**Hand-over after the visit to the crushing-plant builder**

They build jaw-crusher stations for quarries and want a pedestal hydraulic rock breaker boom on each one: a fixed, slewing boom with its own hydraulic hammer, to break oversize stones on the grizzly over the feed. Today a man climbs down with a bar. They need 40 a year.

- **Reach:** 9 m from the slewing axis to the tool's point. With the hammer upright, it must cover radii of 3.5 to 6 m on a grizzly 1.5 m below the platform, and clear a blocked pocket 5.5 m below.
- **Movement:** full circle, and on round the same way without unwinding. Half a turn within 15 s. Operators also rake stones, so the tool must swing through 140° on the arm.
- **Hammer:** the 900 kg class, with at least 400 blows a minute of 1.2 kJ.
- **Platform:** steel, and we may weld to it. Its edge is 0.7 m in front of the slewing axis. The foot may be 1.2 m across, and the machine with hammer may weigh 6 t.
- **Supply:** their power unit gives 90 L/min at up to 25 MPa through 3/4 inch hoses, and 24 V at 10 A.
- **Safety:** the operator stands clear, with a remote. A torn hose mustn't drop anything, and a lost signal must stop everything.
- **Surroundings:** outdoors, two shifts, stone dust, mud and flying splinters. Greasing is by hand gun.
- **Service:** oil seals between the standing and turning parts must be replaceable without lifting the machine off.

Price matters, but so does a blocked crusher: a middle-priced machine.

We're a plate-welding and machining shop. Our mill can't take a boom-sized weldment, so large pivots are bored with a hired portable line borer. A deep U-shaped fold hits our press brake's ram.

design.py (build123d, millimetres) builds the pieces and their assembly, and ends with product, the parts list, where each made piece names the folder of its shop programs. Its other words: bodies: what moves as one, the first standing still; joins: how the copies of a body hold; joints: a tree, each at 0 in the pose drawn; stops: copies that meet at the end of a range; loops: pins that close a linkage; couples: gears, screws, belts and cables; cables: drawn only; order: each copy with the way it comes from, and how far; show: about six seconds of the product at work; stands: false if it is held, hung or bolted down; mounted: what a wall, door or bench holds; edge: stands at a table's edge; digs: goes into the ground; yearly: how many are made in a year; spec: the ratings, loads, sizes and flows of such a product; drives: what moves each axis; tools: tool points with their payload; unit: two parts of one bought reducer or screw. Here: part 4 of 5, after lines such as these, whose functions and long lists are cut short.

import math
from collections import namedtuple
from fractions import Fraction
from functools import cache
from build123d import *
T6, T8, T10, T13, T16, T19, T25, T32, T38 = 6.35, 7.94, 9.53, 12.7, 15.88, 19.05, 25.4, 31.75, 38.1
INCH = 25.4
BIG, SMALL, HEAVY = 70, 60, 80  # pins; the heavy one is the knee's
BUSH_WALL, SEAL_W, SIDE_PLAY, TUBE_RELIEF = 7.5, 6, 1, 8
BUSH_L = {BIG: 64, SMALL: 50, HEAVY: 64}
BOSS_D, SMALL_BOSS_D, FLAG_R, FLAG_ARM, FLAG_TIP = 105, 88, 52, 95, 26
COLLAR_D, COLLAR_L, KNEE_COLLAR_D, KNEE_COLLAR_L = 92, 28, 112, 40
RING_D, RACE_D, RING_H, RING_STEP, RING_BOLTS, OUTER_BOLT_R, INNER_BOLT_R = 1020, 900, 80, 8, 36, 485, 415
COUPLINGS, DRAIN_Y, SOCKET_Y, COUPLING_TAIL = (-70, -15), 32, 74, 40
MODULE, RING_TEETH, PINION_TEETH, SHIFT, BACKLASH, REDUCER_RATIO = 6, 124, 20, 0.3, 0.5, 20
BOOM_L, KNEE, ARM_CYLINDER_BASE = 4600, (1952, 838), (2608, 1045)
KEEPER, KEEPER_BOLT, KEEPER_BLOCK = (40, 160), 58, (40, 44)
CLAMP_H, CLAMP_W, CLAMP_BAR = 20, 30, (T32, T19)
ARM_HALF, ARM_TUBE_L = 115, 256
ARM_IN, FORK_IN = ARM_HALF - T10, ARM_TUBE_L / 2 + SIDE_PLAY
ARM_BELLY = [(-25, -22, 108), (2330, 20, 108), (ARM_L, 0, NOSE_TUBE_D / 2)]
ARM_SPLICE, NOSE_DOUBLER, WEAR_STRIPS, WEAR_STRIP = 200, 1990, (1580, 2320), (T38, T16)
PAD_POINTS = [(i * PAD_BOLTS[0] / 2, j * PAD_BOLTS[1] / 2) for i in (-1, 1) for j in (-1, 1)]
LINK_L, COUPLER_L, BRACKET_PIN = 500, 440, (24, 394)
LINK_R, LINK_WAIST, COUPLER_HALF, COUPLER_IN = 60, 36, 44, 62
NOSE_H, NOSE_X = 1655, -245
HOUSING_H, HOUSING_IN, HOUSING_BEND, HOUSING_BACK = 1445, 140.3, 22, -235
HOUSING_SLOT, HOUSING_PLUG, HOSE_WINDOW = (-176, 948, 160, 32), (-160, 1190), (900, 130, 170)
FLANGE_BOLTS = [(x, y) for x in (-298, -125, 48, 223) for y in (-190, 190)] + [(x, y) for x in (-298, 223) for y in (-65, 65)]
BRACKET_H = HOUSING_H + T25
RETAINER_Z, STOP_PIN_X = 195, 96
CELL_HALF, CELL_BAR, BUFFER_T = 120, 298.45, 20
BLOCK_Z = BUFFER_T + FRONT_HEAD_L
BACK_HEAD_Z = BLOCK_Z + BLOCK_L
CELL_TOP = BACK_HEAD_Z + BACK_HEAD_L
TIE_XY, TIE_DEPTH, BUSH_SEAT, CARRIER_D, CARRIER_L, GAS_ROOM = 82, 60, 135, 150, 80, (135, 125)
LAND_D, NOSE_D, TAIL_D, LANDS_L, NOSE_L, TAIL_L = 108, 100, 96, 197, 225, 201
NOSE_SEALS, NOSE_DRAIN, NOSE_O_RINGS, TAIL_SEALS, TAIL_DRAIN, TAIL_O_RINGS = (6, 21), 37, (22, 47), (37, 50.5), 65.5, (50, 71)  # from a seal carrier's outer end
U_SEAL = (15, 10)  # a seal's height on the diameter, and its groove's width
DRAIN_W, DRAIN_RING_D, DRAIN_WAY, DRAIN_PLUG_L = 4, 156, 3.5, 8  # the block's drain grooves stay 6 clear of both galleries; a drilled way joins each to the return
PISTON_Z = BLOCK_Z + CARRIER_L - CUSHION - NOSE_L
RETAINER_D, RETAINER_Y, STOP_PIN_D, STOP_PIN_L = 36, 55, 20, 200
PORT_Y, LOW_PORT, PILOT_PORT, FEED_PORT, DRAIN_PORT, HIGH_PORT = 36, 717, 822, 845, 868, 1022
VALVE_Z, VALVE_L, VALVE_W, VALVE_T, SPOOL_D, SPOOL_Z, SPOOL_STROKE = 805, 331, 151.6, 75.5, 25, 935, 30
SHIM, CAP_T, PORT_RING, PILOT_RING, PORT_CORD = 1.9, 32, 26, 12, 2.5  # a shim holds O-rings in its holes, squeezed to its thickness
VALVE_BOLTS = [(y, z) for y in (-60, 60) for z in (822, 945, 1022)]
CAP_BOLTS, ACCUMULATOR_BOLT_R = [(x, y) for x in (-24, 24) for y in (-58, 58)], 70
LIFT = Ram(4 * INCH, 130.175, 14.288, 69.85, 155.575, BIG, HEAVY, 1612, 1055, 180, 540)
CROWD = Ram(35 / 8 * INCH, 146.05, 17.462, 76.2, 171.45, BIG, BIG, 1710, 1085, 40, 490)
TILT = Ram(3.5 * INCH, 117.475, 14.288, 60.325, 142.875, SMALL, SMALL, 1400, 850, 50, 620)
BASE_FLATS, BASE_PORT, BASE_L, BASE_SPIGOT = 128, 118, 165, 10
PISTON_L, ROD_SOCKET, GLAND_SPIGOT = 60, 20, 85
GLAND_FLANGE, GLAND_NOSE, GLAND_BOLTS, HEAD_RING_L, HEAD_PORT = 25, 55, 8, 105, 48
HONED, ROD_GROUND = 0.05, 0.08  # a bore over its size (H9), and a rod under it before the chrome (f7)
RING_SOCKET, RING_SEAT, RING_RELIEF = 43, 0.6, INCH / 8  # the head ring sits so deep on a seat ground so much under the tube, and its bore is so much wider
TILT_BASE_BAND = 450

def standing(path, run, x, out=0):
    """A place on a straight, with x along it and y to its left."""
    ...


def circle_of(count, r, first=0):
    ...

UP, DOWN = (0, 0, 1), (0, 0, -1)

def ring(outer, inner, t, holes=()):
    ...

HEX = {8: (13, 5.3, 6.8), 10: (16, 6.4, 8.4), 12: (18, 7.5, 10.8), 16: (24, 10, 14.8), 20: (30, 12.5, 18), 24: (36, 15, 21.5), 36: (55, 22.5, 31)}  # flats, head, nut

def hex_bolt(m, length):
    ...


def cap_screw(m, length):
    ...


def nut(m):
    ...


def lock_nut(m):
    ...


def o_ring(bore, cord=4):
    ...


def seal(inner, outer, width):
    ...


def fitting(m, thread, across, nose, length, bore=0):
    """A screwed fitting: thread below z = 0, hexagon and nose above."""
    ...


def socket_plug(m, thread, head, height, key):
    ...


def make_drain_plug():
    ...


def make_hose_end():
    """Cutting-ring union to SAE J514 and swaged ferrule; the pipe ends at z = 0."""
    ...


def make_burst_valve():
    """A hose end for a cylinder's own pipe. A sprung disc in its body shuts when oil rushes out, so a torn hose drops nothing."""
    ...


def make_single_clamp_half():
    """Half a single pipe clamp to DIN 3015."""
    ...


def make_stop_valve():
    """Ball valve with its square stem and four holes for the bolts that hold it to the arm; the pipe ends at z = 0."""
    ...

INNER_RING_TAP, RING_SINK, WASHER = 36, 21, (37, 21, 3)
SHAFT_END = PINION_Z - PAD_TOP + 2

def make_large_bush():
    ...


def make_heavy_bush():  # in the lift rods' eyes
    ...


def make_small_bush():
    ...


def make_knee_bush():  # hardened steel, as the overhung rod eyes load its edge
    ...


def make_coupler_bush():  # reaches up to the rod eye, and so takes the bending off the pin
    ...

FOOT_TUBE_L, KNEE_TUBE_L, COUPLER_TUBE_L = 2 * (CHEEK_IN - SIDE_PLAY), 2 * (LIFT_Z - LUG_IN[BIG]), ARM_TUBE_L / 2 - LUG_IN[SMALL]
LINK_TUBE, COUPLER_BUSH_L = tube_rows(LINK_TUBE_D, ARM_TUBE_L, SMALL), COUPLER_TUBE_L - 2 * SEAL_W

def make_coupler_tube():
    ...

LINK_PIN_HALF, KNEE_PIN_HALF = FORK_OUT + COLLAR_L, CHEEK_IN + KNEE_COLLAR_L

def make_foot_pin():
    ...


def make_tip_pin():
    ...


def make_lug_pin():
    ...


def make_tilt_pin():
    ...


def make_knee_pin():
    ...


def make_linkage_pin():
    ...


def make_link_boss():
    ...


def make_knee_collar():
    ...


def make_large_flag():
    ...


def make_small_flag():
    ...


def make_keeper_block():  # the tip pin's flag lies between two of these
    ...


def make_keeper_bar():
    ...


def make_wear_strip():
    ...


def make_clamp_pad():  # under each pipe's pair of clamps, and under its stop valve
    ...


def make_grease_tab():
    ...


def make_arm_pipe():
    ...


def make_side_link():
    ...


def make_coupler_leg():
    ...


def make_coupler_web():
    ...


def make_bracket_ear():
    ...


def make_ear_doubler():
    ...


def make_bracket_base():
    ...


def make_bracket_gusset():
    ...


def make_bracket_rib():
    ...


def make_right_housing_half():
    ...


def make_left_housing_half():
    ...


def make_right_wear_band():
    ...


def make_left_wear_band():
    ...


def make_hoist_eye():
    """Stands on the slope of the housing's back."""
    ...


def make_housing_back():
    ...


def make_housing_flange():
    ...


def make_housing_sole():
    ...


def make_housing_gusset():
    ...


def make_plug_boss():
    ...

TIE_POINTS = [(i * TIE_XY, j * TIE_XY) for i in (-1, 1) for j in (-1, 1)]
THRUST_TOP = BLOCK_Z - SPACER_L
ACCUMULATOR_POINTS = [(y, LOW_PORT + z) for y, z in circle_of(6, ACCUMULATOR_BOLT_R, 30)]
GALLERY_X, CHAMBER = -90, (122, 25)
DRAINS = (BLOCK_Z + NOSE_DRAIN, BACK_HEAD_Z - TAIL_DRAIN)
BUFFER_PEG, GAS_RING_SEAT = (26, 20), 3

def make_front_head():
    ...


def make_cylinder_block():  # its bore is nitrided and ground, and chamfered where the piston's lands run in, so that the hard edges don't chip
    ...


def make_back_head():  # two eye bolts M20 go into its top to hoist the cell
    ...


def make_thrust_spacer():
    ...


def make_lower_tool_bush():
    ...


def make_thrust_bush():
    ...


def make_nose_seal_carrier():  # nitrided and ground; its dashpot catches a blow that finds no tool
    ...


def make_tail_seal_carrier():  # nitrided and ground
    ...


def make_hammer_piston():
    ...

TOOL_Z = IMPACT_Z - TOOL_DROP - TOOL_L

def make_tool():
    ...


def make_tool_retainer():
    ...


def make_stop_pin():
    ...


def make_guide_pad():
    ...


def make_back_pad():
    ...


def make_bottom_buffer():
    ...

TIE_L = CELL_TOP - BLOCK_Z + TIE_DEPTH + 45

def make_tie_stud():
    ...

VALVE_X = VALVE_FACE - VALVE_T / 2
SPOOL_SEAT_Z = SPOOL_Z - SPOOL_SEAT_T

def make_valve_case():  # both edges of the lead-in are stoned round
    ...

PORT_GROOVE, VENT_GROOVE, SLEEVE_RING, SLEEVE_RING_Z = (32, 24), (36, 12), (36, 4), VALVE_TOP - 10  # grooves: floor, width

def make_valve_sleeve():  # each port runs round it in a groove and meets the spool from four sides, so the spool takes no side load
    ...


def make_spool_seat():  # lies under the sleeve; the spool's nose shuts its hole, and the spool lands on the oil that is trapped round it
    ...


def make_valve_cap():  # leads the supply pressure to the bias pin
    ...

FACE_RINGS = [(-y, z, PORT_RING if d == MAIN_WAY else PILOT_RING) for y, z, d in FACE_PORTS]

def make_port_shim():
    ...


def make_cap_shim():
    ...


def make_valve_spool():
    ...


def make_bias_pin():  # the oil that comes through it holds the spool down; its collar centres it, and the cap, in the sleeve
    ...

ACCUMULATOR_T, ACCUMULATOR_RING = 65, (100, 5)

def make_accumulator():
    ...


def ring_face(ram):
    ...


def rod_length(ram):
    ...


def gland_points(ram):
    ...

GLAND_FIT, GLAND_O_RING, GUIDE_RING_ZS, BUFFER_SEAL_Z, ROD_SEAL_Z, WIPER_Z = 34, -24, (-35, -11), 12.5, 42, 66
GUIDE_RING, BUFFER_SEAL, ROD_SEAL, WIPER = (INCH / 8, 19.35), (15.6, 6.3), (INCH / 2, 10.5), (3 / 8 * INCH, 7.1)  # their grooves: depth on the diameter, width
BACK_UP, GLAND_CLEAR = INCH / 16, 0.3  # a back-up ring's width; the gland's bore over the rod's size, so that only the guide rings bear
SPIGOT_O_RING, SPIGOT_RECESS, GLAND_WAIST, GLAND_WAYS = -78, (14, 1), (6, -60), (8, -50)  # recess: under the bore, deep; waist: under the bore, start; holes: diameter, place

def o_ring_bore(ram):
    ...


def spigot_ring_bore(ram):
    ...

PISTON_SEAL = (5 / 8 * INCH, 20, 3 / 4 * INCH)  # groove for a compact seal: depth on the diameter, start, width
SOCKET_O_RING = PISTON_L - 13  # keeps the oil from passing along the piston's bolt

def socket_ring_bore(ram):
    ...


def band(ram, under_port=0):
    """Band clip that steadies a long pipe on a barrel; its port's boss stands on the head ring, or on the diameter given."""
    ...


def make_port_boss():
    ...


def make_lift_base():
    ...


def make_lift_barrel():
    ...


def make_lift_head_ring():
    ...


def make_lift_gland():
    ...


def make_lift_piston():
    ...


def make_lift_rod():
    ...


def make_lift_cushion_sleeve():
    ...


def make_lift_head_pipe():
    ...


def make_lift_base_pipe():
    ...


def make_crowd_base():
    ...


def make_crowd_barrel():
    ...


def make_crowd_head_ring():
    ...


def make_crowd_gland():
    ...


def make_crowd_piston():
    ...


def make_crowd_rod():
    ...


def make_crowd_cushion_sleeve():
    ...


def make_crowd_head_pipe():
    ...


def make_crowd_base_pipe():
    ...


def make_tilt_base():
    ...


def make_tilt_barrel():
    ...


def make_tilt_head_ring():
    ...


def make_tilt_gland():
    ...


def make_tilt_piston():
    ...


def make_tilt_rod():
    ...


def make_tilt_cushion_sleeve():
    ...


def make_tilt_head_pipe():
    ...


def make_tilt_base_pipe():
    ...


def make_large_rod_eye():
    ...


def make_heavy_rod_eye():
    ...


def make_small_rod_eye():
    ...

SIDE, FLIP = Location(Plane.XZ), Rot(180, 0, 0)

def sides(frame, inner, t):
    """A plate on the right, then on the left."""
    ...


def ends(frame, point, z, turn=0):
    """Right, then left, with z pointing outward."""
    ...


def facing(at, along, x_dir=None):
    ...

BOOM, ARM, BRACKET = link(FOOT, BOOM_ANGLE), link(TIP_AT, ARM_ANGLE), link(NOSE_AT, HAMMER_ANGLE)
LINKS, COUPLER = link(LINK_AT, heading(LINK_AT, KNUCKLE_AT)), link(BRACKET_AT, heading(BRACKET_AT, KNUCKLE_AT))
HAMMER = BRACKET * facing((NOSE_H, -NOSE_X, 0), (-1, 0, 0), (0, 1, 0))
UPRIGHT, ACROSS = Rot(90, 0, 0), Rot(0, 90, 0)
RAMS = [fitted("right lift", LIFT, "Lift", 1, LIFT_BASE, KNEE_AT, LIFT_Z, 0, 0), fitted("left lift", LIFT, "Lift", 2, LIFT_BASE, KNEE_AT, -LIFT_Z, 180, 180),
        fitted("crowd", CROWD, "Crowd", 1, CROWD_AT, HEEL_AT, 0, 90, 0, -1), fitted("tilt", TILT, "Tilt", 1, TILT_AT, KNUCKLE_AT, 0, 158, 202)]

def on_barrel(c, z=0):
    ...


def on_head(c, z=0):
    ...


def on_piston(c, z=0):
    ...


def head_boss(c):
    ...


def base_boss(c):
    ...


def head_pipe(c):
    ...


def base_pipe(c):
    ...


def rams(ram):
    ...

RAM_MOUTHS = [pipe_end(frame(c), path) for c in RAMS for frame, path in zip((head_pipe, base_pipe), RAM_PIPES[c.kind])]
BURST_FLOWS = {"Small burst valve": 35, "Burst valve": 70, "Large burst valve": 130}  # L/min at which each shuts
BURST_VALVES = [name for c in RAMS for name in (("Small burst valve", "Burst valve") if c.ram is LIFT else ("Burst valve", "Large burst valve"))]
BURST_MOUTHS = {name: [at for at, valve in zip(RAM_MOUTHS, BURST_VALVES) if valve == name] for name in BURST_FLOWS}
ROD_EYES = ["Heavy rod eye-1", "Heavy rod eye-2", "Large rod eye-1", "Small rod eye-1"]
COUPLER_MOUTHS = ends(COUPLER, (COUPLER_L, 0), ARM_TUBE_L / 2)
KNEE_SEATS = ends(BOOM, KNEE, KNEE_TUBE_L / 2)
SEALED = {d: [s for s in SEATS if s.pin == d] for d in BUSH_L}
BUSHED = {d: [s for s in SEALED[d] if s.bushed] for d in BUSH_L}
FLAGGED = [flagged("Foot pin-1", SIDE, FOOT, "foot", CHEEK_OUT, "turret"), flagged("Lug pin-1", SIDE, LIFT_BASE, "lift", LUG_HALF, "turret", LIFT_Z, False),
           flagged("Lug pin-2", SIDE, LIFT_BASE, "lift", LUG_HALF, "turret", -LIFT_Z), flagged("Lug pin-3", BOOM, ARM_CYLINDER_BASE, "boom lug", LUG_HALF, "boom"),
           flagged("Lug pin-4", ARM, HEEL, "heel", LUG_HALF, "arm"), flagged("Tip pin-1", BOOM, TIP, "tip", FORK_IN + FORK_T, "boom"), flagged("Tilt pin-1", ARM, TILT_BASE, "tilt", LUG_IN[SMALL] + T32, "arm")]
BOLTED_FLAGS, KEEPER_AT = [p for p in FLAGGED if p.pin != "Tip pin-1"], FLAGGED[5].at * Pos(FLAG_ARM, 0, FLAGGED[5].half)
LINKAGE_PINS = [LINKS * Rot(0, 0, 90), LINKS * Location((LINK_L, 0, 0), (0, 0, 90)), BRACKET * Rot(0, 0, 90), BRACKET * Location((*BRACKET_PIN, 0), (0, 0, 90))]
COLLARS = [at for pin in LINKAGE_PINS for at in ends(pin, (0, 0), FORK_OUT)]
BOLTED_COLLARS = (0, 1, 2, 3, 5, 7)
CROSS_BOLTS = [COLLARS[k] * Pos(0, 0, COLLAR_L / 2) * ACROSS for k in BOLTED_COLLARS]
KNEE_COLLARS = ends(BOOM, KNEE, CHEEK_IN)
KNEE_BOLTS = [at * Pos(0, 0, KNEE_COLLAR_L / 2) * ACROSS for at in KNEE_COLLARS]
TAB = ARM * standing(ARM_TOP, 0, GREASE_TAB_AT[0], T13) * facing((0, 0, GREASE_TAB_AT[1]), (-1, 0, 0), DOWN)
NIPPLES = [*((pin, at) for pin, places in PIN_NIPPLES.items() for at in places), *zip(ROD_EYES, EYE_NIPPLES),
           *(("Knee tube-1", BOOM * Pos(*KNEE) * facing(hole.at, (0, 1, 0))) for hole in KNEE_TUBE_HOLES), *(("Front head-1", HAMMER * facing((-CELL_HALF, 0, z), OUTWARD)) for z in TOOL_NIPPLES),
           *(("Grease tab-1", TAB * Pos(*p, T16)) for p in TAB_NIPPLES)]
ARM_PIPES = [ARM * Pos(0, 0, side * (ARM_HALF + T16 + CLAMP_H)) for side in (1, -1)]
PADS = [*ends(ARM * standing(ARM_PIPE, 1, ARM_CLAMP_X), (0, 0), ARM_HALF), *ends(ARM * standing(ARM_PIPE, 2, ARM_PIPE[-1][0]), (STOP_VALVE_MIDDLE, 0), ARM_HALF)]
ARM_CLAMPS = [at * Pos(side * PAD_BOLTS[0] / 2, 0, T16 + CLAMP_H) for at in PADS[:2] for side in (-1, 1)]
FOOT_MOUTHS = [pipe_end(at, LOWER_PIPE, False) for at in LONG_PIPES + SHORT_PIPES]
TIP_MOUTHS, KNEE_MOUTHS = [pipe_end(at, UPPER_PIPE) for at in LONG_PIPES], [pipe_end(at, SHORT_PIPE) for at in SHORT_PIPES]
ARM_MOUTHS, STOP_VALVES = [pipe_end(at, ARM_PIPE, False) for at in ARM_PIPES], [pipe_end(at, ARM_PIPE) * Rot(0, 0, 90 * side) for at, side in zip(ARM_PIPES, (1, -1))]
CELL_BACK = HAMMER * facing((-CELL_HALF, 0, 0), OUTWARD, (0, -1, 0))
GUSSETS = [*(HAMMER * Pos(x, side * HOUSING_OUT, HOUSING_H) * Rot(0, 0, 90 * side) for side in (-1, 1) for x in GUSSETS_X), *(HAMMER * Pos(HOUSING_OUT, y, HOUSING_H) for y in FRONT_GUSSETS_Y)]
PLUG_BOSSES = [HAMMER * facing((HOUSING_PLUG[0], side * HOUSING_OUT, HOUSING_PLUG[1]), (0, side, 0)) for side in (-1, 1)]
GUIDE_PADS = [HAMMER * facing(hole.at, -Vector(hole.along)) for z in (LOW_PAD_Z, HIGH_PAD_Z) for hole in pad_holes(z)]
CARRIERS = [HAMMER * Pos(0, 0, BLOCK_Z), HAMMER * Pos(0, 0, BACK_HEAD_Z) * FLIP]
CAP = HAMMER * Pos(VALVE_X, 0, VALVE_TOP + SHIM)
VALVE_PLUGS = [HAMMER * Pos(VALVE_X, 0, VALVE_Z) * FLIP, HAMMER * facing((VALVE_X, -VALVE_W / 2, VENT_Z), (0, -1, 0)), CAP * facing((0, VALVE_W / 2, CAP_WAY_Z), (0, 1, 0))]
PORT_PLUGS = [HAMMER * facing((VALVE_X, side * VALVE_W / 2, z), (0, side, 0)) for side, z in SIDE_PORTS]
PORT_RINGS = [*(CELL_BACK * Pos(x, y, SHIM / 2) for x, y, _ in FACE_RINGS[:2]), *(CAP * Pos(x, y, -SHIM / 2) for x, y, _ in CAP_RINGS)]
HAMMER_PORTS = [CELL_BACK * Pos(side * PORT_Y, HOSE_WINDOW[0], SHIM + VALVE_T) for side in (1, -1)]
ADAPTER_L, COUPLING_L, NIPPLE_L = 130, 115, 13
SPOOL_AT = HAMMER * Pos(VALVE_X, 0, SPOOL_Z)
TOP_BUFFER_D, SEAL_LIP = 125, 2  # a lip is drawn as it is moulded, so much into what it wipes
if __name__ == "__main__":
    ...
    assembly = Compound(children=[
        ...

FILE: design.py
        *[ARM * standing(ARM_BELLY, 0, WEAR_STRIPS[0], T13) * UPRIGHT * Pos(0, y) * make_wear_strip() for y in (-90, 0, 90)],  # Wear strip
        TAB * make_grease_tab(),  # Grease tab-1
        *[at * make_clamp_pad() for at in PADS],  # Clamp pad
        *[at * FLIP * make_single_clamp_half() for at in ARM_CLAMPS],  # Arm clamp seat
        *[at * make_single_clamp_half() for at in ARM_CLAMPS],  # Arm clamp cap
        *[at * Pos(*p, T16 + 2 * CLAMP_H) * hex_bolt(10, 55) for at in PADS for p in PAD_POINTS],  # Clamp bolt
        *[at * make_arm_pipe() for at in ARM_PIPES],  # Arm pipe
        *[at * make_stop_valve() for at in STOP_VALVES],  # Stop valve
        *[at * make_burst_valve() for at in BURST_MOUTHS["Small burst valve"]],  # Small burst valve
        *[at * make_burst_valve() for at in BURST_MOUTHS["Burst valve"]],  # Burst valve
        *[at * make_burst_valve() for at in BURST_MOUTHS["Large burst valve"]],  # Large burst valve
        *[at * make_hose_end() for at in (*FOOT_MOUTHS, *TIP_MOUTHS, *KNEE_MOUTHS, *ARM_MOUTHS)],  # Hose end

        *[at * make_side_link() for at in sides(LINKS, FORK_IN, T32)],  # Side link
        *[at * make_coupler_leg() for at in sides(COUPLER, COUPLER_IN, T32)],  # Coupler leg
        COUPLER * UPRIGHT * Pos(0, 0, -T19 / 2) * make_coupler_web(),  # Coupler web-1
        *[at * make_coupler_tube() for at in ends(COUPLER, (COUPLER_L, 0), (ARM_TUBE_L - COUPLER_TUBE_L) / 2)],  # Coupler tube
        HAMMER * Pos(0, 0, BRACKET_H) * make_bracket_base(),  # Bracket base-1
        *[at * make_bracket_ear() for at in sides(BRACKET, FORK_IN, T19)],  # Bracket ear
        *[at * make_ear_doubler() for at in sides(BRACKET, FORK_IN + T19, T13)],  # Ear doubler
        *[HAMMER * Pos(NOSE_X + y, side * (FORK_IN + T19), BRACKET_H + T25) * Rot(0, 0, 90 * side) * UPRIGHT * Pos(0, 0, -T13 / 2) * make_bracket_gusset() for side in (-1, 1) for y in (10, BRACKET_PIN[1])],  # Bracket gusset
        *[HAMMER * facing((x, 0, BRACKET_H + T25), (1, 0, 0), (0, 1, 0)) * make_bracket_rib() for x in (-70, 160)],  # Bracket rib
        *[at * make_link_boss() for at in COLLARS[:4]],  # Link boss
        *[at * make_link_boss() for at in COLLARS[4:]],  # Bracket boss

        FLAGGED[0].at * make_foot_pin(),  # Foot pin-1
        *[p.at * make_lug_pin() for p in FLAGGED[1:5]],  # Lug pin
        FLAGGED[5].at * make_tip_pin(),  # Tip pin-1
        FLAGGED[6].at * make_tilt_pin(),  # Tilt pin-1
        *[p.at * Pos(0, 0, p.half) * make_large_flag() for p in FLAGGED[:3]],  # Turret flag
        *[p.at * Pos(0, 0, p.half) * make_large_flag() for p in FLAGGED[3:6]],  # Large flag
        FLAGGED[6].at * Pos(0, 0, FLAGGED[6].half) * make_small_flag(),  # Small flag-1
        *[p.at * Pos(FLAG_ARM, 0, p.half + T16) * hex_bolt(16, 45) for p in BOLTED_FLAGS],  # Flag bolt
        *[KEEPER_AT * Pos(0, side * KEEPER_BOLT) * make_keeper_block() for side in (-1, 1)],  # Keeper block
        KEEPER_AT * Pos(0, 0, T16) * make_keeper_bar(),  # Keeper bar-1
        *[KEEPER_AT * Pos(0, side * KEEPER_BOLT, T16 + T13) * hex_bolt(12, 25) for side in (-1, 1)],  # Keeper bolt
        BOOM * Pos(*KNEE) * make_knee_pin(),  # Knee pin-1
        *[at * make_knee_collar() for at in KNEE_COLLARS],  # Knee collar
        *[at * Pos(0, 0, KNEE_COLLAR_D / 2) * hex_bolt(12, 130) for at in KNEE_BOLTS],  # Knee bolt
        *[at * FLIP * Pos(0, 0, KNEE_COLLAR_D / 2) * lock_nut(12) for at in KNEE_BOLTS],  # Knee nut
        *[at * make_linkage_pin() for at in LINKAGE_PINS],  # Linkage pin
        *[at * Pos(0, 0, COLLAR_D / 2) * hex_bolt(12, 110) for at in CROSS_BOLTS],  # Cross bolt
        *[at * FLIP * Pos(0, 0, COLLAR_D / 2) * lock_nut(12) for at in CROSS_BOLTS],  # Cross nut
        *[at * fitting(10, 7, 11, 6.5, NIPPLE_L) for _, at in NIPPLES],  # Grease nipple
        *[s.at * Pos(0, 0, -SEAL_W - BUSH_L[BIG]) * make_large_bush() for s in BUSHED[BIG]],  # Large bush
        *[s.at * Pos(0, 0, -SEAL_W - BUSH_L[SMALL]) * make_small_bush() for s in BUSHED[SMALL]],  # Small bush
        *[s.at * Pos(0, 0, -SEAL_W - BUSH_L[HEAVY]) * make_heavy_bush() for s in BUSHED[HEAVY]],  # Heavy bush
        *[at * Pos(0, 0, -SEAL_W - BUSH_L[HEAVY]) * make_knee_bush() for at in KNEE_SEATS],  # Knee bush
        *[at * Pos(0, 0, -SEAL_W - COUPLER_BUSH_L) * make_coupler_bush() for at in COUPLER_MOUTHS],  # Coupler bush
        *[s.at * Pos(0, 0, -SEAL_W) * seal(BIG - SEAL_LIP, BIG + 2 * BUSH_WALL, SEAL_W) for s in SEALED[BIG]],  # Large dust seal
        *[s.at * Pos(0, 0, -SEAL_W) * seal(SMALL - SEAL_LIP, SMALL + 2 * BUSH_WALL, SEAL_W) for s in SEALED[SMALL]],  # Small dust seal
        *[s.at * Pos(0, 0, -SEAL_W) * seal(HEAVY - SEAL_LIP, HEAVY + 2 * BUSH_WALL, SEAL_W) for s in SEALED[HEAVY]],  # Heavy dust seal

        *[on_barrel(c) * make_lift_base() for c in rams(LIFT)],  # Lift base
        *[on_barrel(c, BASE_L) * make_lift_barrel() for c in rams(LIFT)],  # Lift barrel
        *[on_head(c) * make_lift_head_ring() for c in rams(LIFT)],  # Lift head ring
        *[on_head(c) * make_lift_gland() for c in rams(LIFT)],  # Lift gland
        *[on_piston(c) * make_lift_piston() for c in rams(LIFT)],  # Lift piston
        *[on_piston(c, PISTON_L - ROD_SOCKET) * make_lift_rod() for c in rams(LIFT)],  # Lift rod
        *[head_pipe(c) * make_lift_head_pipe() for c in rams(LIFT)],  # Lift head pipe
        *[base_pipe(c) * make_lift_base_pipe() for c in rams(LIFT)],  # Lift base pipe
        *[on_head(c, LIFT.band - ring_face(LIFT)) * band(LIFT) for c in rams(LIFT)],  # Lift band
        *[on_head(c, GLAND_O_RING + 2.7) * o_ring(o_ring_bore(LIFT)) for c in rams(LIFT)],  # Lift O-ring
        *[on_head(c, GLAND_O_RING + 5.4) * seal(o_ring_bore(LIFT), LIFT.bore + RING_RELIEF, BACK_UP) for c in rams(LIFT)],  # Lift gland back-up ring
        *[on_head(c, z + 0.15) * seal(LIFT.rod, LIFT.rod + GUIDE_RING[0], GUIDE_RING[1] - 0.3) for c in rams(LIFT) for z in GUIDE_RING_ZS],  # Lift guide ring
        *[on_head(c, BUFFER_SEAL_Z + 0.25) * seal(LIFT.rod - SEAL_LIP, LIFT.rod + BUFFER_SEAL[0], BUFFER_SEAL[1] - 0.5) for c in rams(LIFT)],  # Lift buffer seal
        *[on_head(c, ROD_SEAL_Z + 0.5) * seal(LIFT.rod - SEAL_LIP, LIFT.rod + ROD_SEAL[0], ROD_SEAL[1] - 1) for c in rams(LIFT)],  # Lift rod seal
        *[on_head(c, ROD_SEAL_Z + ROD_SEAL[1]) * seal(LIFT.rod, LIFT.rod + ROD_SEAL[0], BACK_UP) for c in rams(LIFT)],  # Lift rod back-up ring
        *[on_head(c, WIPER_Z + 0.25) * seal(LIFT.rod - SEAL_LIP / 2, LIFT.rod + WIPER[0], WIPER[1] - 0.5) for c in rams(LIFT)],  # Lift wiper
        *[on_piston(c, PISTON_SEAL[1] + 0.5) * seal(LIFT.bore - PISTON_SEAL[0], LIFT.bore + 1.5 * SEAL_LIP, PISTON_SEAL[2] - 1) for c in rams(LIFT)],  # Lift piston seal
        *[on_piston(c, SOCKET_O_RING + 2.7) * o_ring(socket_ring_bore(LIFT)) for c in rams(LIFT)],  # Lift socket O-ring
        *[on_piston(c, PISTON_L) * make_lift_cushion_sleeve() for c in rams(LIFT)],  # Lift cushion sleeve
        *[on_head(c, SPIGOT_O_RING + 2.7) * o_ring(spigot_ring_bore(LIFT)) for c in rams(LIFT)],  # Lift spigot O-ring
        *[on_head(c, SPIGOT_O_RING + 5.4) * seal(spigot_ring_bore(LIFT), LIFT.bore + HONED, BACK_UP) for c in rams(LIFT)],  # Lift spigot back-up ring
        *[on_barrel(c) * make_crowd_base() for c in rams(CROWD)],  # Crowd base
        *[on_barrel(c, BASE_L) * make_crowd_barrel() for c in rams(CROWD)],  # Crowd barrel
        *[on_head(c) * make_crowd_head_ring() for c in rams(CROWD)],  # Crowd head ring
        *[on_head(c) * make_crowd_gland() for c in rams(CROWD)],  # Crowd gland
        *[on_piston(c) * make_crowd_piston() for c in rams(CROWD)],  # Crowd piston
        *[on_piston(c, PISTON_L - ROD_SOCKET) * make_crowd_rod() for c in rams(CROWD)],  # Crowd rod
        *[head_pipe(c) * make_crowd_head_pipe() for c in rams(CROWD)],  # Crowd head pipe
        *[base_pipe(c) * make_crowd_base_pipe() for c in rams(CROWD)],  # Crowd base pipe
        *[on_head(c, CROWD.band - ring_face(CROWD)) * band(CROWD) for c in rams(CROWD)],  # Crowd band
        *[on_head(c, GLAND_O_RING + 2.7) * o_ring(o_ring_bore(CROWD)) for c in rams(CROWD)],  # Crowd O-ring
        *[on_head(c, GLAND_O_RING + 5.4) * seal(o_ring_bore(CROWD), CROWD.bore + RING_RELIEF, BACK_UP) for c in rams(CROWD)],  # Crowd gland back-up ring
        *[on_head(c, z + 0.15) * seal(CROWD.rod, CROWD.rod + GUIDE_RING[0], GUIDE_RING[1] - 0.3) for c in rams(CROWD) for z in GUIDE_RING_ZS],  # Crowd guide ring
        *[on_head(c, BUFFER_SEAL_Z + 0.25) * seal(CROWD.rod - SEAL_LIP, CROWD.rod + BUFFER_SEAL[0], BUFFER_SEAL[1] - 0.5) for c in rams(CROWD)],  # Crowd buffer seal
        *[on_head(c, ROD_SEAL_Z + 0.5) * seal(CROWD.rod - SEAL_LIP, CROWD.rod + ROD_SEAL[0], ROD_SEAL[1] - 1) for c in rams(CROWD)],  # Crowd rod seal
        *[on_head(c, ROD_SEAL_Z + ROD_SEAL[1]) * seal(CROWD.rod, CROWD.rod + ROD_SEAL[0], BACK_UP) for c in rams(CROWD)],  # Crowd rod back-up ring
        *[on_head(c, WIPER_Z + 0.25) * seal(CROWD.rod - SEAL_LIP / 2, CROWD.rod + WIPER[0], WIPER[1] - 0.5) for c in rams(CROWD)],  # Crowd wiper
        *[on_piston(c, PISTON_SEAL[1] + 0.5) * seal(CROWD.bore - PISTON_SEAL[0], CROWD.bore + 1.5 * SEAL_LIP, PISTON_SEAL[2] - 1) for c in rams(CROWD)],  # Crowd piston seal
        *[on_piston(c, SOCKET_O_RING + 2.7) * o_ring(socket_ring_bore(CROWD)) for c in rams(CROWD)],  # Crowd socket O-ring
        *[on_piston(c, PISTON_L) * make_crowd_cushion_sleeve() for c in rams(CROWD)],  # Crowd cushion sleeve
        *[on_head(c, SPIGOT_O_RING + 2.7) * o_ring(spigot_ring_bore(CROWD)) for c in rams(CROWD)],  # Crowd spigot O-ring
        *[on_head(c, SPIGOT_O_RING + 5.4) * seal(spigot_ring_bore(CROWD), CROWD.bore + HONED, BACK_UP) for c in rams(CROWD)],  # Crowd spigot back-up ring
        *[on_barrel(c) * make_tilt_base() for c in rams(TILT)],  # Tilt base
        *[on_barrel(c, BASE_L) * make_tilt_barrel() for c in rams(TILT)],  # Tilt barrel
        *[on_head(c) * make_tilt_head_ring() for c in rams(TILT)],  # Tilt head ring
        *[on_head(c) * make_tilt_gland() for c in rams(TILT)],  # Tilt gland
        *[on_piston(c) * make_tilt_piston() for c in rams(TILT)],  # Tilt piston
        *[on_piston(c, PISTON_L - ROD_SOCKET) * make_tilt_rod() for c in rams(TILT)],  # Tilt rod
        *[head_pipe(c) * make_tilt_head_pipe() for c in rams(TILT)],  # Tilt head pipe
        *[base_pipe(c) * make_tilt_base_pipe() for c in rams(TILT)],  # Tilt base pipe
        *[on_head(c, TILT.band - ring_face(TILT)) * band(TILT) for c in rams(TILT)],  # Tilt band
        *[on_barrel(c, TILT_BASE_BAND) * band(TILT, TILT.tube) for c in rams(TILT)],  # Tilt base band
        *[on_head(c, GLAND_O_RING + 2.7) * o_ring(o_ring_bore(TILT)) for c in rams(TILT)],  # Tilt O-ring
        *[on_head(c, GLAND_O_RING + 5.4) * seal(o_ring_bore(TILT), TILT.bore + RING_RELIEF, BACK_UP) for c in rams(TILT)],  # Tilt gland back-up ring
        *[on_head(c, z + 0.15) * seal(TILT.rod, TILT.rod + GUIDE_RING[0], GUIDE_RING[1] - 0.3) for c in rams(TILT) for z in GUIDE_RING_ZS],  # Tilt guide ring
        *[on_head(c, BUFFER_SEAL_Z + 0.25) * seal(TILT.rod - SEAL_LIP, TILT.rod + BUFFER_SEAL[0], BUFFER_SEAL[1] - 0.5) for c in rams(TILT)],  # Tilt buffer seal
        *[on_head(c, ROD_SEAL_Z + 0.5) * seal(TILT.rod - SEAL_LIP, TILT.rod + ROD_SEAL[0], ROD_SEAL[1] - 1) for c in rams(TILT)],  # Tilt rod seal
        *[on_head(c, ROD_SEAL_Z + ROD_SEAL[1]) * seal(TILT.rod, TILT.rod + ROD_SEAL[0], BACK_UP) for c in rams(TILT)],  # Tilt rod back-up ring
        *[on_head(c, WIPER_Z + 0.25) * seal(TILT.rod - SEAL_LIP / 2, TILT.rod + WIPER[0], WIPER[1] - 0.5) for c in rams(TILT)],  # Tilt wiper
        *[on_piston(c, PISTON_SEAL[1] + 0.5) * seal(TILT.bore - PISTON_SEAL[0], TILT.bore + 1.5 * SEAL_LIP, PISTON_SEAL[2] - 1) for c in rams(TILT)],  # Tilt piston seal
        *[on_piston(c, SOCKET_O_RING + 2.7) * o_ring(socket_ring_bore(TILT)) for c in rams(TILT)],  # Tilt socket O-ring
        *[on_piston(c, PISTON_L) * make_tilt_cushion_sleeve() for c in rams(TILT)],  # Tilt cushion sleeve
        *[on_head(c, SPIGOT_O_RING + 2.7) * o_ring(spigot_ring_bore(TILT)) for c in rams(TILT)],  # Tilt spigot O-ring
        *[on_head(c, SPIGOT_O_RING + 5.4) * seal(spigot_ring_bore(TILT), TILT.bore + HONED, BACK_UP) for c in rams(TILT)],  # Tilt spigot back-up ring
        *[on_barrel(c, c.length) * make_heavy_rod_eye() for c in rams(LIFT)],  # Heavy rod eye
        on_barrel(RAMS[2], RAMS[2].length) * make_large_rod_eye(),  # Large rod eye-1
        on_barrel(RAMS[3], RAMS[3].length) * make_small_rod_eye(),  # Small rod eye-1
        *[boss(c) * make_port_boss() for c in RAMS for boss in (head_boss, base_boss)],  # Port boss
        *[on_piston(c) * FLIP * hex_bolt(24, 80) for c in RAMS],  # Piston bolt
        *[on_head(c, GLAND_FLANGE) * Pos(*p) * cap_screw(12, 45) for c in RAMS for p in gland_points(c.ram)],  # Gland screw

        HAMMER * make_right_housing_half(),  # Right housing half-1
        HAMMER * make_left_housing_half(),  # Left housing half-1
        HAMMER * UPRIGHT * make_housing_back(),  # Housing back-1
        HAMMER * Pos(0, 0, -T32) * make_housing_sole(),  # Housing sole-1
        HAMMER * make_right_wear_band(),  # Right wear band-1

        HAMMER * make_left_wear_band(),  # Left wear band-1
        HAMMER * UPRIGHT * Pos(0, 0, -T16 / 2) * make_hoist_eye(),  # Hoist eye-1
        HAMMER * Pos(0, 0, HOUSING_H) * make_housing_flange(),  # Housing flange-1
        *[at * UPRIGHT * Pos(0, 0, -T16 / 2) * make_housing_gusset() for at in GUSSETS],  # Housing gusset
        *[at * make_plug_boss() for at in PLUG_BOSSES],  # Plug boss
        *[at * Pos(0, 0, 18) * fitting(24, 14, 27, 26, 13) for at in PLUG_BOSSES],  # Service plug
        *[HAMMER * Pos(*p, BRACKET_H + T25) * hex_bolt(24, 90) for p in FLANGE_BOLTS],  # Flange bolt
        *[HAMMER * Pos(*p, HOUSING_H) * FLIP * lock_nut(24) for p in FLANGE_BOLTS],  # Flange nut
        HAMMER * make_bottom_buffer(),  # Bottom buffer-1
        HAMMER * Pos(0, 0, CELL_TOP) * ring(TOP_BUFFER_D, BUFFER_PEG[0] + 1, BRACKET_H - CELL_TOP),  # Top buffer-1
        HAMMER * make_front_head(),  # Front head-1
        HAMMER * make_cylinder_block(),  # Cylinder block-1
        HAMMER * make_back_head(),  # Back head-1
        HAMMER * Pos(0, 0, BUFFER_T) * make_lower_tool_bush(),  # Lower tool bush-1
        HAMMER * Pos(0, 0, THRUST_TOP) * FLIP * make_thrust_bush(),  # Thrust bush-1
        HAMMER * Pos(0, 0, THRUST_TOP) * make_thrust_spacer(),  # Thrust spacer-1
        CARRIERS[0] * make_nose_seal_carrier(),  # Nose seal carrier-1
        CARRIERS[1] * make_tail_seal_carrier(),  # Tail seal carrier-1
        *[CARRIERS[0] * Pos(0, 0, z + 0.5) * seal(NOSE_D - SEAL_LIP, NOSE_D + U_SEAL[0], U_SEAL[1] - 1) for z in NOSE_SEALS],  # Nose seal
        *[CARRIERS[1] * Pos(0, 0, z + 0.5) * seal(TAIL_D - SEAL_LIP, TAIL_D + U_SEAL[0], U_SEAL[1] - 1) for z in TAIL_SEALS],  # Tail seal
        *[at * Pos(0, 0, z + 2.7) * o_ring(CARRIER_D - 6.5) for at, grooves in zip(CARRIERS, (NOSE_O_RINGS, TAIL_O_RINGS)) for z in grooves],  # Carrier O-ring
        HAMMER * Pos(0, 0, BACK_HEAD_Z + GAS_RING_SEAT / 2) * o_ring(GAS_ROOM[0]),  # Gas O-ring-1
        HAMMER * Pos(0, 0, PISTON_Z) * make_hammer_piston(),  # Hammer piston-1
        *[HAMMER * Pos(*p, BLOCK_Z - TIE_DEPTH) * make_tie_stud() for p in TIE_POINTS],  # Tie stud
        *[HAMMER * Pos(*p, CELL_TOP) * nut(36) for p in TIE_POINTS],  # Tie nut
        *[at * Pos(GALLERY_X, y) * ring(27, 0, 20) for at, y in ((CARRIERS[0], PORT_Y), (CARRIERS[0], -PORT_Y), (CARRIERS[1], PORT_Y))],  # Gallery plug
        *[CELL_BACK * Pos(PORT_Y, z, -0.5) * make_drain_plug() for z in DRAINS],  # Drain plug
        *[at * make_guide_pad() for at in GUIDE_PADS[:-2]],  # Guide pad
        *[at * make_back_pad() for at in GUIDE_PADS[-2:]],  # Back pad
        CELL_BACK * Pos(0, HOUSING_PLUG[1]) * fitting(20, 14, 27, 16, 45),  # Gas valve-1
        CELL_BACK * Pos(0, LOW_PORT) * make_accumulator(),  # Accumulator-1
        CELL_BACK * Pos(0, LOW_PORT, 2) * o_ring(*ACCUMULATOR_RING),  # Accumulator O-ring-1
        *[CELL_BACK * Pos(*p, ACCUMULATOR_T) * cap_screw(12, 80) for p in ACCUMULATOR_POINTS],  # Accumulator screw
        HAMMER * make_valve_case(),  # Valve case-1
        CELL_BACK * make_port_shim(),  # Port shim-1
        *[at * o_ring(PORT_RING, PORT_CORD) for at in PORT_RINGS],  # Port O-ring
        *[CELL_BACK * Pos(x, y, SHIM / 2) * o_ring(PILOT_RING, PORT_CORD) for x, y, _ in FACE_RINGS[2:]],  # Pilot O-ring
        *[CELL_BACK * Pos(*p, SHIM + VALVE_T) * cap_screw(12, 90) for p in VALVE_BOLTS],  # Valve screw
        *[at * socket_plug(14, 12, 19, 5, 6) for at in VALVE_PLUGS],  # Valve plug
        *[at * fitting(20, 14, 24, 22, 10) for at in PORT_PLUGS],  # Port plug
        HAMMER * Pos(VALVE_X, 0, SPOOL_SEAT_Z) * make_spool_seat(),  # Spool seat-1
        HAMMER * Pos(VALVE_X, 0) * make_valve_sleeve(),  # Valve sleeve-1
        HAMMER * Pos(VALVE_X, 0, SLEEVE_RING_Z) * o_ring(SLEEVE_RING[0], PORT_CORD),  # Sleeve O-ring-1
        SPOOL_AT * make_valve_spool(),  # Valve spool-1
        CAP * Pos(0, 0, -SHIM) * make_cap_shim(),  # Cap shim-1
        CAP * make_valve_cap(),  # Valve cap-1
        CAP * make_bias_pin(),  # Bias pin-1
        *[CAP * Pos(*p, CAP_T) * cap_screw(8, 45) for p in CAP_BOLTS],  # Cap screw
        *[at * fitting(27, 16, 32, 34, ADAPTER_L, 18) for at in HAMMER_PORTS],  # Hammer adapter
        HAMMER * Pos(0, 0, TOOL_Z) * make_tool(),  # Tool-1
        *[HAMMER * Pos(0, side * RETAINER_Y, RETAINER_Z) * ACROSS * make_tool_retainer() for side in (-1, 1)],  # Tool retainer
        *[HAMMER * facing((side * STOP_PIN_X, -STOP_PIN_L / 2, RETAINER_Z), (0, 1, 0)) * make_stop_pin() for side in (-1, 1)],  # Stop pin
    ])


# Names, points and directions for the product

def copies(name, *numbers):
    return [f"{name}-{k}" for k in numbers]


def upto(name, count, first=1):
    return copies(name, *range(first, count + 1))


def point(frame, *at):
    return [round(v, 2) for v in (frame * Pos(*at)).position]


def way(frame, *along):
    return [round(v, 5) for v in ((frame * Pos(*along)).position - frame.position).normalized()]


def thread(male, d, pitch, start, end, at=(0, 0)):
    return {"male": male, "d": d, "pitch": pitch, "from": [*at, start], "to": [*at, end]}


def made(material, finish, *names, **more):
    return {name: {"folder": name.lower().replace(" ", "_"), "material": material, "finish": finish, **more} for name in names}


def bought(title, finish, material, *names, **more):
    return {name: {"bought": title, "finish": finish, "material": material, **more} for name in names}


def screwed_in(title, name, d, pitch, length, finish="zinc steel", material="steel"):
    return bought(title, finish, material, name, threads=[thread(True, d, pitch, 0, -length)])


def standard(**names):
    return {name.replace("_", " "): {"bought": title} for name, title in names.items()}


RED, GREY, DARK, BRIGHT, BLACK = "#d8261c paint", "#8d9399 paint", "#23262b paint", "steel", "blackened steel"
S355, S235, ALLOY, CASE, IRON, BRONZE, C45 = "structural steel S355", "mild steel S235", "alloy steel 42CrMo4", "case-hardening steel 16MnCr5", "ductile iron", "phosphor bronze", "steel C45"
KINDS = {"Lift": LIFT, "Crowd": CROWD, "Tilt": TILT}
SLEWING_BEARING = f"four-point ball slewing bearing {RING_D} mm, internal gear module {MODULE} x {RING_TEETH}, sealed"
SLEW_DRIVE = f"hydraulic slew drive: piston motor 63 cm3 with spring brake and planetary reducer {REDUCER_RATIO}:1"
PIPE_UNION = "cutting-ring union SAE J514 for 7/8 inch pipe, 27.5 MPa"
ROTARY_UNION = "three-way hydraulic rotary union 25 MPa with 24 V 10 A slip ring"


def inches(*sizes):
    parts = (divmod(Fraction(size / INCH).limit_denominator(16), 1) for size in sizes)
    return " x ".join(" ".join(str(n) for n in part if n) for part in parts) + " inch"


def ram_pieces(kind, ram):
    return {
        **made(S355, DARK, *(f"{kind} {piece}" for piece in ("base", "barrel", "head ring"))), **made(S235, DARK, f"{kind} head pipe", f"{kind} base pipe"),
        **made(IRON, DARK, f"{kind} gland"), **made(IRON, BRIGHT, f"{kind} piston"), **made(C45, "chrome", f"{kind} rod"),
        **bought(f"band clip {ram.tube:.0f} with pipe saddle", DARK, "steel", f"{kind} band"),
        **bought(f"O-ring {o_ring_bore(ram)} x 4, NBR", "black rubber", "rubber NBR", f"{kind} O-ring"),
        **bought(f"O-ring {socket_ring_bore(ram)} x 4, NBR", "black rubber", "rubber NBR", f"{kind} socket O-ring"),
        **bought(f"split back-up ring for O-ring {o_ring_bore(ram)} x 4, POM", "white plastic", "acetal (POM)", f"{kind} gland back-up ring", flexible=True),
        **bought(f"split rod guide ring {inches(ram.rod, ram.rod + GUIDE_RING[0], GUIDE_RING[1] - 0.3)}, glass-filled nylon", "black plastic", "PA6", f"{kind} guide ring", flexible=True),
        **bought(f"rod buffer lip seal {inches(ram.rod)}, polyurethane with POM anti-extrusion ring, 50 MPa", "#2b6cb0 plastic", "TPU", f"{kind} buffer seal"),
        **bought(f"U-cup rod lip seal {inches(ram.rod, ram.rod + ROD_SEAL[0], ROD_SEAL[1] - 1)}, polyurethane 95 Shore A, 40 MPa", "#2b6cb0 plastic", "TPU", f"{kind} rod seal"),
        **bought(f"split back-up ring {inches(ram.rod, ram.rod + ROD_SEAL[0], BACK_UP)}, POM", "white plastic", "acetal (POM)", f"{kind} rod back-up ring", flexible=True),
        **bought(f"rod wiper type H {inches(ram.rod, ram.rod + WIPER[0])}, polyurethane", "#2b6cb0 plastic", "TPU", f"{kind} wiper"),
        **bought(f"compact piston seal with guide rings {inches(ram.bore, ram.bore - PISTON_SEAL[0], PISTON_SEAL[2])}, NBR with polyester face and POM anti-extrusion rings, 70 MPa",
                 "black rubber", "rubber NBR", f"{kind} piston seal")}


def cushion_pieces(kind, ram):
    return {
        **made(CASE, BRIGHT, f"{kind} cushion sleeve"), **bought(f"O-ring {spigot_ring_bore(ram)} x 4, NBR", "black rubber", "rubber NBR", f"{kind} spigot O-ring"),
        **bought(f"split back-up ring for O-ring {spigot_ring_bore(ram)} x 4, POM", "white plastic", "acetal (POM)", f"{kind} spigot back-up ring", flexible=True)}


PIECES = {
    **made(S355, GREY, "Foundation shell", "Foundation gusset", "Foot flange", "Pedestal shell", "Pedestal floor", "Coupling panel", "Head flange", "Deck", "Drive pad", "Right cheek", "Left cheek",
           "Front plate", "Cross wall", "Lift lug", "Turret rib", "Shelf arm", "Shelf", "Union fork", "Gear cover"),
    **made(S355, GREY, "Turret boss", folder="pin_boss"), **made(S355, GREY, "Turret flag", folder="large_flag"),
    **made("stainless steel 304", "stainless steel", "Nameplate"), **made(CASE, BLACK, "Pinion"), **made(S355, BLACK, "Pinion keeper"), **made(S355, "zinc steel", "Keeper bar"),
    **made(S355, RED, "Boom foot belly", "Boom knee belly", "Boom upper belly", "Boom foot top", "Boom knee top", "Boom upper top", "Boom foot web", "Boom knee web", "Boom upper web",
           "Boom left foot web", "Boom left upper web", "Fork plate",
           "Fork doubler", "Fork boss", "Keeper block", "Pivot doubler", "Foot doubler", "Foot tube", "Knee tube", "Knee ring", "Pin boss", "Small pin boss", "Boom end plate", "Boom lug", "Lamp stud", "Clamp bar", "Clamp post",
           "Arm belly", "Arm top", "Arm heel plate", "Arm web", "Nose doubler", "Pivot tube", "Nose tube", "Link tube", "Heel lug", "Tilt lug", "Wear strip", "Clamp pad", "Grease tab", "Boom hoist eye",
           "Side link", "Coupler leg", "Coupler web", "Coupler tube", "Link boss", "Large flag", "Small flag", "Housing flange", "Housing sole", "Housing gusset", "Plug boss",
           "Housing back", "Right wear band", "Left wear band", "Hoist eye"),
    **made(S355, BRIGHT, "Boom foot baffle", "Boom lower baffle", "Boom lug baffle", "Boom knee baffle", "Boom upper baffle", "Backing angle", "Splice strip", "Arm rear baffle", "Arm front baffle",
           "Boom flange strip", "Arm flange strip"),
    **made(S235, RED, "Right housing half", "Left housing half"), **made(S235, DARK, "Boom pipe", "Boom upper pipe", "Crowd feed pipe", "Arm pipe"),
    **made(S355, DARK, "Bracket base", "Bracket ear", "Ear doubler", "Bracket gusset", "Bracket rib", "Knee collar", "Port boss"), **made(S355, DARK, "Bracket boss", folder="link_boss"),
    **made(ALLOY, BRIGHT, "Foot pin", "Lug pin", "Tip pin", "Tilt pin", "Knee pin", "Linkage pin"), **made(BRONZE, "bronze", "Large bush", "Small bush", "Heavy bush", "Coupler bush"),
    **{name: piece for kind, ram in KINDS.items() for name, piece in ram_pieces(kind, ram).items()},
    **made(S355, DARK, "Large rod eye", "Small rod eye", "Heavy rod eye"), **bought(f"band clip {TILT.tube:.0f} with low pipe saddle", DARK, "steel", "Tilt base band"),
    **made(ALLOY, BRIGHT, "Front head", "Cylinder block", "Back head", "Nose seal carrier", "Tail seal carrier", "Lower tool bush", "Thrust bush", "Thrust spacer", "Tool retainer"), **made(ALLOY, DARK, "Tool"),
    **made(CASE, BRIGHT, "Hammer piston", "Valve spool", "Valve sleeve", "Spool seat", "Knee bush"), **made(IRON, BRIGHT, "Valve case", "Valve cap"), **made(ALLOY, BRIGHT, "Bias pin"),
    **made("stainless steel 304", "stainless steel", "Port shim", "Cap shim"),
    **made("acetal (POM)", "#d9a520 plastic", "Guide pad", "Back pad"), **made("rubber NBR", "black rubber", "Bottom buffer", "Union gasket", "Cover gasket"),
    **made(S355, BRIGHT, "Arm heel baffle"), **{name: piece for kind, ram in KINDS.items() for name, piece in cushion_pieces(kind, ram).items()},

    **bought(SLEWING_BEARING, GREY, "steel", "Slewing inner ring", grams=135000, threads=[thread(False, 20, 2.5, 0, INNER_RING_TAP, p) for p in circle_of(RING_BOLTS, INNER_BOLT_R)]),
    **bought(SLEWING_BEARING, GREY, "steel", "Slewing outer ring", grams=105000),
    **bought(SLEW_DRIVE, DARK, "cast iron", "Slew reducer", grams=85000), **bought(SLEW_DRIVE, DARK, "cast iron", "Slew motor", grams=28000), **bought(SLEW_DRIVE, BRIGHT, "steel", "Slew rotor", grams=9000),
    **bought(SLEW_DRIVE, BRIGHT, "steel", "Slew shaft", grams=13000, threads=[thread(False, 20, 2.5, SHAFT_END, SHAFT_END + 46)]),
    **bought(ROTARY_UNION, DARK, "steel", "Union body", grams=12000), **bought(ROTARY_UNION, BRIGHT, "steel", "Union stem", grams=14000),
    **bought("proportional valve bank, 5 sections with port reliefs, 2 of them with twin counterbalance valves, 100 L/min 25 MPa, the slew and the 3 cylinder sections pressure-compensated "
             "with spool stops (slew 25 L/min and tilt 50 L/min both ways, lift and crowd 50 L/min inward), coils 24 V 20 W", DARK, "cast iron", "Valve bank", grams=62000),
    **bought("twin counterbalance valve block 25 MPa", "zinc steel", "steel", "Holding valve", grams=10000),
    **bought("radio remote receiver 24 V 5 W with valve drivers and stop relay, IP65", "#f07a12 plastic", "PA6", "Radio receiver", grams=2200),
    **screwed_in("bulkhead screw coupling 3/4 inch, M27 x 2 hose tail", "Supply coupling", 27, 2, COUPLING_TAIL), **screwed_in("bulkhead screw coupling 3/8 inch, M20 x 1.5 hose tail", "Drain coupling", 20, 1.5, COUPLING_TAIL),
    **screwed_in("keyed panel socket 24 V 10 A, 5 poles, M20 x 1.5", "Control socket", 20, 1.5, T16), **screwed_in("grease nipple DIN 71412 M10 x 1", "Grease nipple", 10, 1, 7),
    **screwed_in("nitrogen charging valve M20 x 1.5 with seal", "Gas valve", 20, 1.5, 14), **screwed_in("blanking plug VSTI M14 x 1.5 with ED seal", "Valve plug", 14, 1.5, 12),
    **screwed_in("hexagon plug M20 x 1.5 with ED seal", "Port plug", 20, 1.5, 14), **screwed_in("hexagon plug M24 x 1.5", "Service plug", 24, 1.5, 14),
    **screwed_in("long hose adapter M27 x 2 with ED seal", "Hammer adapter", 27, 2, 16),
    **bought("taper plug DIN 906 M27 x 2", BRIGHT, "steel", "Gallery plug", threads=[thread(True, 27, 2, 0, 20)]), **screwed_in("taper plug DIN 906 M10 x 1", "Drain plug", 10, 1, DRAIN_PLUG_L, BRIGHT),
    **bought(f"stud M36 x 3 x {TIE_L}, grade 12.9", BLACK, "steel", "Tie stud", threads=[thread(True, 36, 3, 0, TIE_DEPTH + 10), thread(True, 36, 3, TIE_L - 70, TIE_L)]),
    **bought("nut ISO 8673 M36 x 3", BLACK, "steel", "Tie nut", threads=[thread(False, 36, 3, 0, HEX[36][2])]),
    **bought(f"hose end with {PIPE_UNION}", "zinc steel", "steel", "Hose end"), **bought(f"straight {PIPE_UNION}", "zinc steel", "steel", "Pipe union"),
    **bought(f"block ball valve 3/4 inch, four-bolt mounting, with hose end and {PIPE_UNION}", "zinc steel", "steel", "Stop valve"),
    **{name: piece for valve, flow in BURST_FLOWS.items() for name, piece in bought(f"hose-burst valve, shuts at {flow} L/min, with hose end and {PIPE_UNION}", "zinc steel", "steel", valve).items()},
    **bought("twin pipe clamp half DIN 3015-3, 7/8 inch pipe", RED, "PP", "Clamp seat", "Clamp cap"), **bought("pipe clamp half DIN 3015-2, 7/8 inch pipe, aluminium", "aluminium", "aluminium", "Arm clamp seat", "Arm clamp cap"),
    **bought(f"pin dust seal {BIG}, polyurethane", "black rubber", "TPU", "Large dust seal"), **bought(f"pin dust seal {SMALL}, polyurethane", "black rubber", "TPU", "Small dust seal"),
    **bought(f"pin dust seal {HEAVY}, polyurethane", "black rubber", "TPU", "Heavy dust seal"),
    **bought(f"rod lip seal {NOSE_D}, polyurethane", "#2b6cb0 plastic", "TPU", "Nose seal"), **bought(f"rod lip seal {TAIL_D}, polyurethane", "#2b6cb0 plastic", "TPU", "Tail seal"),
    **{name: piece for use, bore, cord in (("Carrier", CARRIER_D - 6.5, 4), ("Gas", GAS_ROOM[0], 4), ("Accumulator", *ACCUMULATOR_RING), ("Port", PORT_RING, PORT_CORD), ("Pilot", PILOT_RING, PORT_CORD), ("Sleeve", SLEEVE_RING[0], PORT_CORD))
       for name, piece in bought(f"O-ring {bore} x {cord}, NBR", "black rubber", "rubber NBR", f"{use} O-ring").items()},
    **bought(f"hollow polyurethane spring {TOP_BUFFER_D} x 27 x 160", "#b5432a plastic", "TPU", "Top buffer"),  # drawn as the bracket squeezes it, by 10
    **bought(f"spring pin ISO 8752 {STOP_PIN_D} x {STOP_PIN_L}", BLACK, "spring steel", "Stop pin"),
    **bought("flanged diaphragm accumulator 0.75 L, charged to 6 MPa", DARK, "steel", "Accumulator", grams=7000),
    # Bolts and screws are grade 10.9, nuts class 10 and washers 300 HV; faces under the slewing ring's bolts are left bare; threads without a lock nut are set with threadlocker
    **standard(Anchor_bolt="ISO4017 M24x90", Anchor_nut="ISO4032 M24", Inner_ring_bolt="ISO4017 M20x70", Outer_ring_bolt="ISO4762 M20x80", Union_bolt="ISO4017 M12x30", Holding_valve_bolt="ISO4017 M12x110",
               Pinion_bolt="ISO4017 M20x50", Drive_screw="ISO4762 M16x45", Bank_bolt="ISO4017 M12x30", Receiver_screw="ISO4762 M8x20", Nameplate_screw="ISO4762 M4x8", Clamp_bolt="ISO4017 M10x55",
               Flag_bolt="ISO4017 M16x45", Knee_bolt="ISO4017 M12x130", Knee_nut="ISO7040 M12", Cross_bolt="ISO4017 M12x110", Cross_nut="ISO7040 M12", Piston_bolt="ISO4017 M24x80",
               Gland_screw="ISO4762 M12x45", Flange_bolt="ISO4017 M24x90", Flange_nut="ISO7040 M24", Accumulator_screw="ISO4762 M12x80",
               Valve_screw="ISO4762 M12x90", Cap_screw="ISO4762 M8x45", Ring_washer="ISO7089 M20", Cover_screw="ISO4762 M8x20", Keeper_bolt="ISO4017 M12x25")}


# Order of assembly. A step that fastens also says how, and the joins are gathered from these

JOINS = []


def put(names, frame=Location(), along=UP, travel=100, by=None, **joined):
    """Joined: weld, press, crimp or clamp = the copies that each of these is fastened to; a group is fastened by one of its copies."""
    names = [names] if isinstance(names, str) else names
    JOINS.extend([by or name, other, how] for how, others in joined.items() for name in names for other in others)
    return {"put": names, "from": way(frame, *along), "travel": travel}


def each(names, places, travel, along=UP, **joined):
    return [put(name, at, along, travel, **joined) for name, at in zip(names, places)]


def one_by_one(names, frame, along, travel):
    return [put(name, frame, along, travel) for name in names]


def from_outside(name, points, rise):
    """Bolts round the pedestal, which come in under an overhang."""
    return [{"put": [f"{name}-{k}"], "path": [[0, 0, rise], [round(x / 2), round(y / 2), 0]]} for k, (x, y) in enumerate(points, 1)]


def pair(name, frame, travel=100, first=1, weld=()):
    """The right and the left copy, each from its own side; a name without a number in weld stands for the copy on that side."""
    return [put(f"{name}-{first + k}", frame, (0, 0, side), travel, weld=[other if other[-1].isdigit() else f"{other}-{k + 1}" for other in weld]) for k, side in enumerate((1, -1))]


def start(*names):
    return {"put": list(names)}


def group(name, *steps):
    return {"group": name, "steps": list(steps)}


def sprung(names):
    """Seals and split rings that are stretched or folded into their grooves."""
    return {"put": names, "in_place": "opened"}


def numbered(name, items, chosen):
    return [(f"{name}-{k}", item) for k, item in enumerate(items, 1) if chosen(item)]


def lining(host):
    """The bushes of a pivot bore, then its dust seals."""
    return [put(name, seat.at, UP, travel, press=[host]) for piece, lists, travel in (("bush", BUSHED, 80), ("dust seal", SEALED, 15)) for pin, size in ((BIG, "Large"), (SMALL, "Small"), (HEAVY, "Heavy"))
            for name, seat in numbered(f"{size} {piece}", lists[pin], lambda seat: seat.host == host)]


def nipples(host):
    return [put(name, at, UP, 15) for name, (_, at) in numbered("Grease nipple", NIPPLES, lambda nipple: nipple[0] == host)]


FLAGS = [*upto("Turret flag", 3), *upto("Large flag", 3), "Small flag-1"]


def flag_keeping(pin):
    if pin in BOLTED_FLAGS:
        return [put(f"Flag bolt-{BOLTED_FLAGS.index(pin) + 1}", pin.at, UP, 50)]
    return [put("Keeper bar-1", pin.at, UP, 30), put(upto("Keeper bolt", 2), pin.at, UP, 30)]


def pinning(k):
    pin = FLAGGED[k]
    return [group(pin.pin.lower(), start(pin.pin), put(FLAGS[k], pin.at, UP, 30, weld=[pin.pin])), put("@" + pin.pin.lower(), pin.at, UP, round(2 * pin.half + 10)),
            *flag_keeping(pin), *nipples(pin.pin)]


def cross_bolting(collar):
    k = BOLTED_COLLARS.index(collar)
    return [put(f"Cross bolt-{k + 1}", CROSS_BOLTS[k], UP, 115), put(f"Cross nut-{k + 1}", CROSS_BOLTS[k], DOWN, 25)]


def linkage_pinning(k):
    steps = [put(f"Linkage pin-{k + 1}", LINKAGE_PINS[k], UP, round(2 * LINK_PIN_HALF + 10)), *nipples(f"Linkage pin-{k + 1}")]
    return steps + [step for collar in (2 * k, 2 * k + 1) if collar in BOLTED_COLLARS for step in cross_bolting(collar)]


def hose_ends(first, mouths, pipes):
    return [put(f"Hose end-{first + k}", at, UP, 20, crimp=[pipe]) for k, (at, pipe) in enumerate(zip(mouths, pipes))]


def burst_valve(k, pipe):
    name = BURST_VALVES[k]
    return put(f"{name}-{BURST_VALVES[: k + 1].count(name)}", RAM_MOUTHS[k], UP, 20, crimp=[pipe])


def ram_copy(c, piece):
    return f"{c.kind} {piece}-{c.number}"


def ram_group(k):
    c, axis = RAMS[k], on_barrel(RAMS[k])
    my = lambda piece: ram_copy(c, piece)
    bosses, pipes = copies("Port boss", 2 * k + 1, 2 * k + 2), [my("head pipe"), my("base pipe")]
    base_band = [put(my("base band"), axis, UP, ring_face(TILT) - TILT_BASE_BAND, clamp=[my("barrel"), pipes[1]])] if c.ram is TILT else []
    return [
        group(f"{c.name} gland", start(my("gland")), sprung([my("O-ring"), my("spigot O-ring"), my("buffer seal"), my("rod seal"), my("wiper")]),
              sprung([my("gland back-up ring"), my("spigot back-up ring"), my("rod back-up ring"), *copies(f"{c.kind} guide ring", 2 * c.number - 1, 2 * c.number)])),
        group(f"{c.name} piston", start(my("piston")), sprung([my("piston seal"), my("socket O-ring")])),
        group(f"{c.name} rod", start(my("rod")), put(ROD_EYES[k], axis, UP, 25, weld=[my("rod")]), *lining(ROD_EYES[k]), *nipples(ROD_EYES[k]),
              put(f"@{c.name} gland", axis, DOWN, rod_length(c.ram)), put(my("cushion sleeve"), axis, DOWN, 60), put(f"@{c.name} piston", axis, DOWN, 30), put(f"Piston bolt-{k + 1}", axis, DOWN, 115)),
        group(f"{c.name} cylinder", start(my("base")), put(my("barrel"), axis, UP, 20, weld=[my("base")]), *base_band,
              put(my("band"), axis, UP, ring_face(c.ram) - c.ram.band, clamp=[my("barrel")]), put(my("head ring"), axis, UP, 50, weld=[my("barrel")]),
              put(bosses[0], head_boss(c), UP, 20, weld=[my("head ring")]), put(bosses[1], base_boss(c), UP, 20, weld=[my("base")]),
              put(pipes[0], head_boss(c), (1, 0, 0), ring_face(c.ram) - c.ram.band, weld=bosses[:1]), put(pipes[1], base_boss(c), (1, 0, 0), TILT_BASE_BAND - BASE_PORT + 15 if base_band else 15, weld=bosses[1:]),
              burst_valve(2 * k, pipes[0]), burst_valve(2 * k + 1, pipes[1]), *lining(my("base")),
              put(f"@{c.name} rod", axis, UP, c.ram.stroke + 200), *one_by_one(upto("Gland screw", GLAND_BOLTS * (k + 1), GLAND_BOLTS * k + 1), axis, UP, 50))]


FORWARD, BACK, OVER, UNDER = (1, 0, 0), (-1, 0, 0), (0, 1, 0), (0, -1, 0)
WORLD = Location()
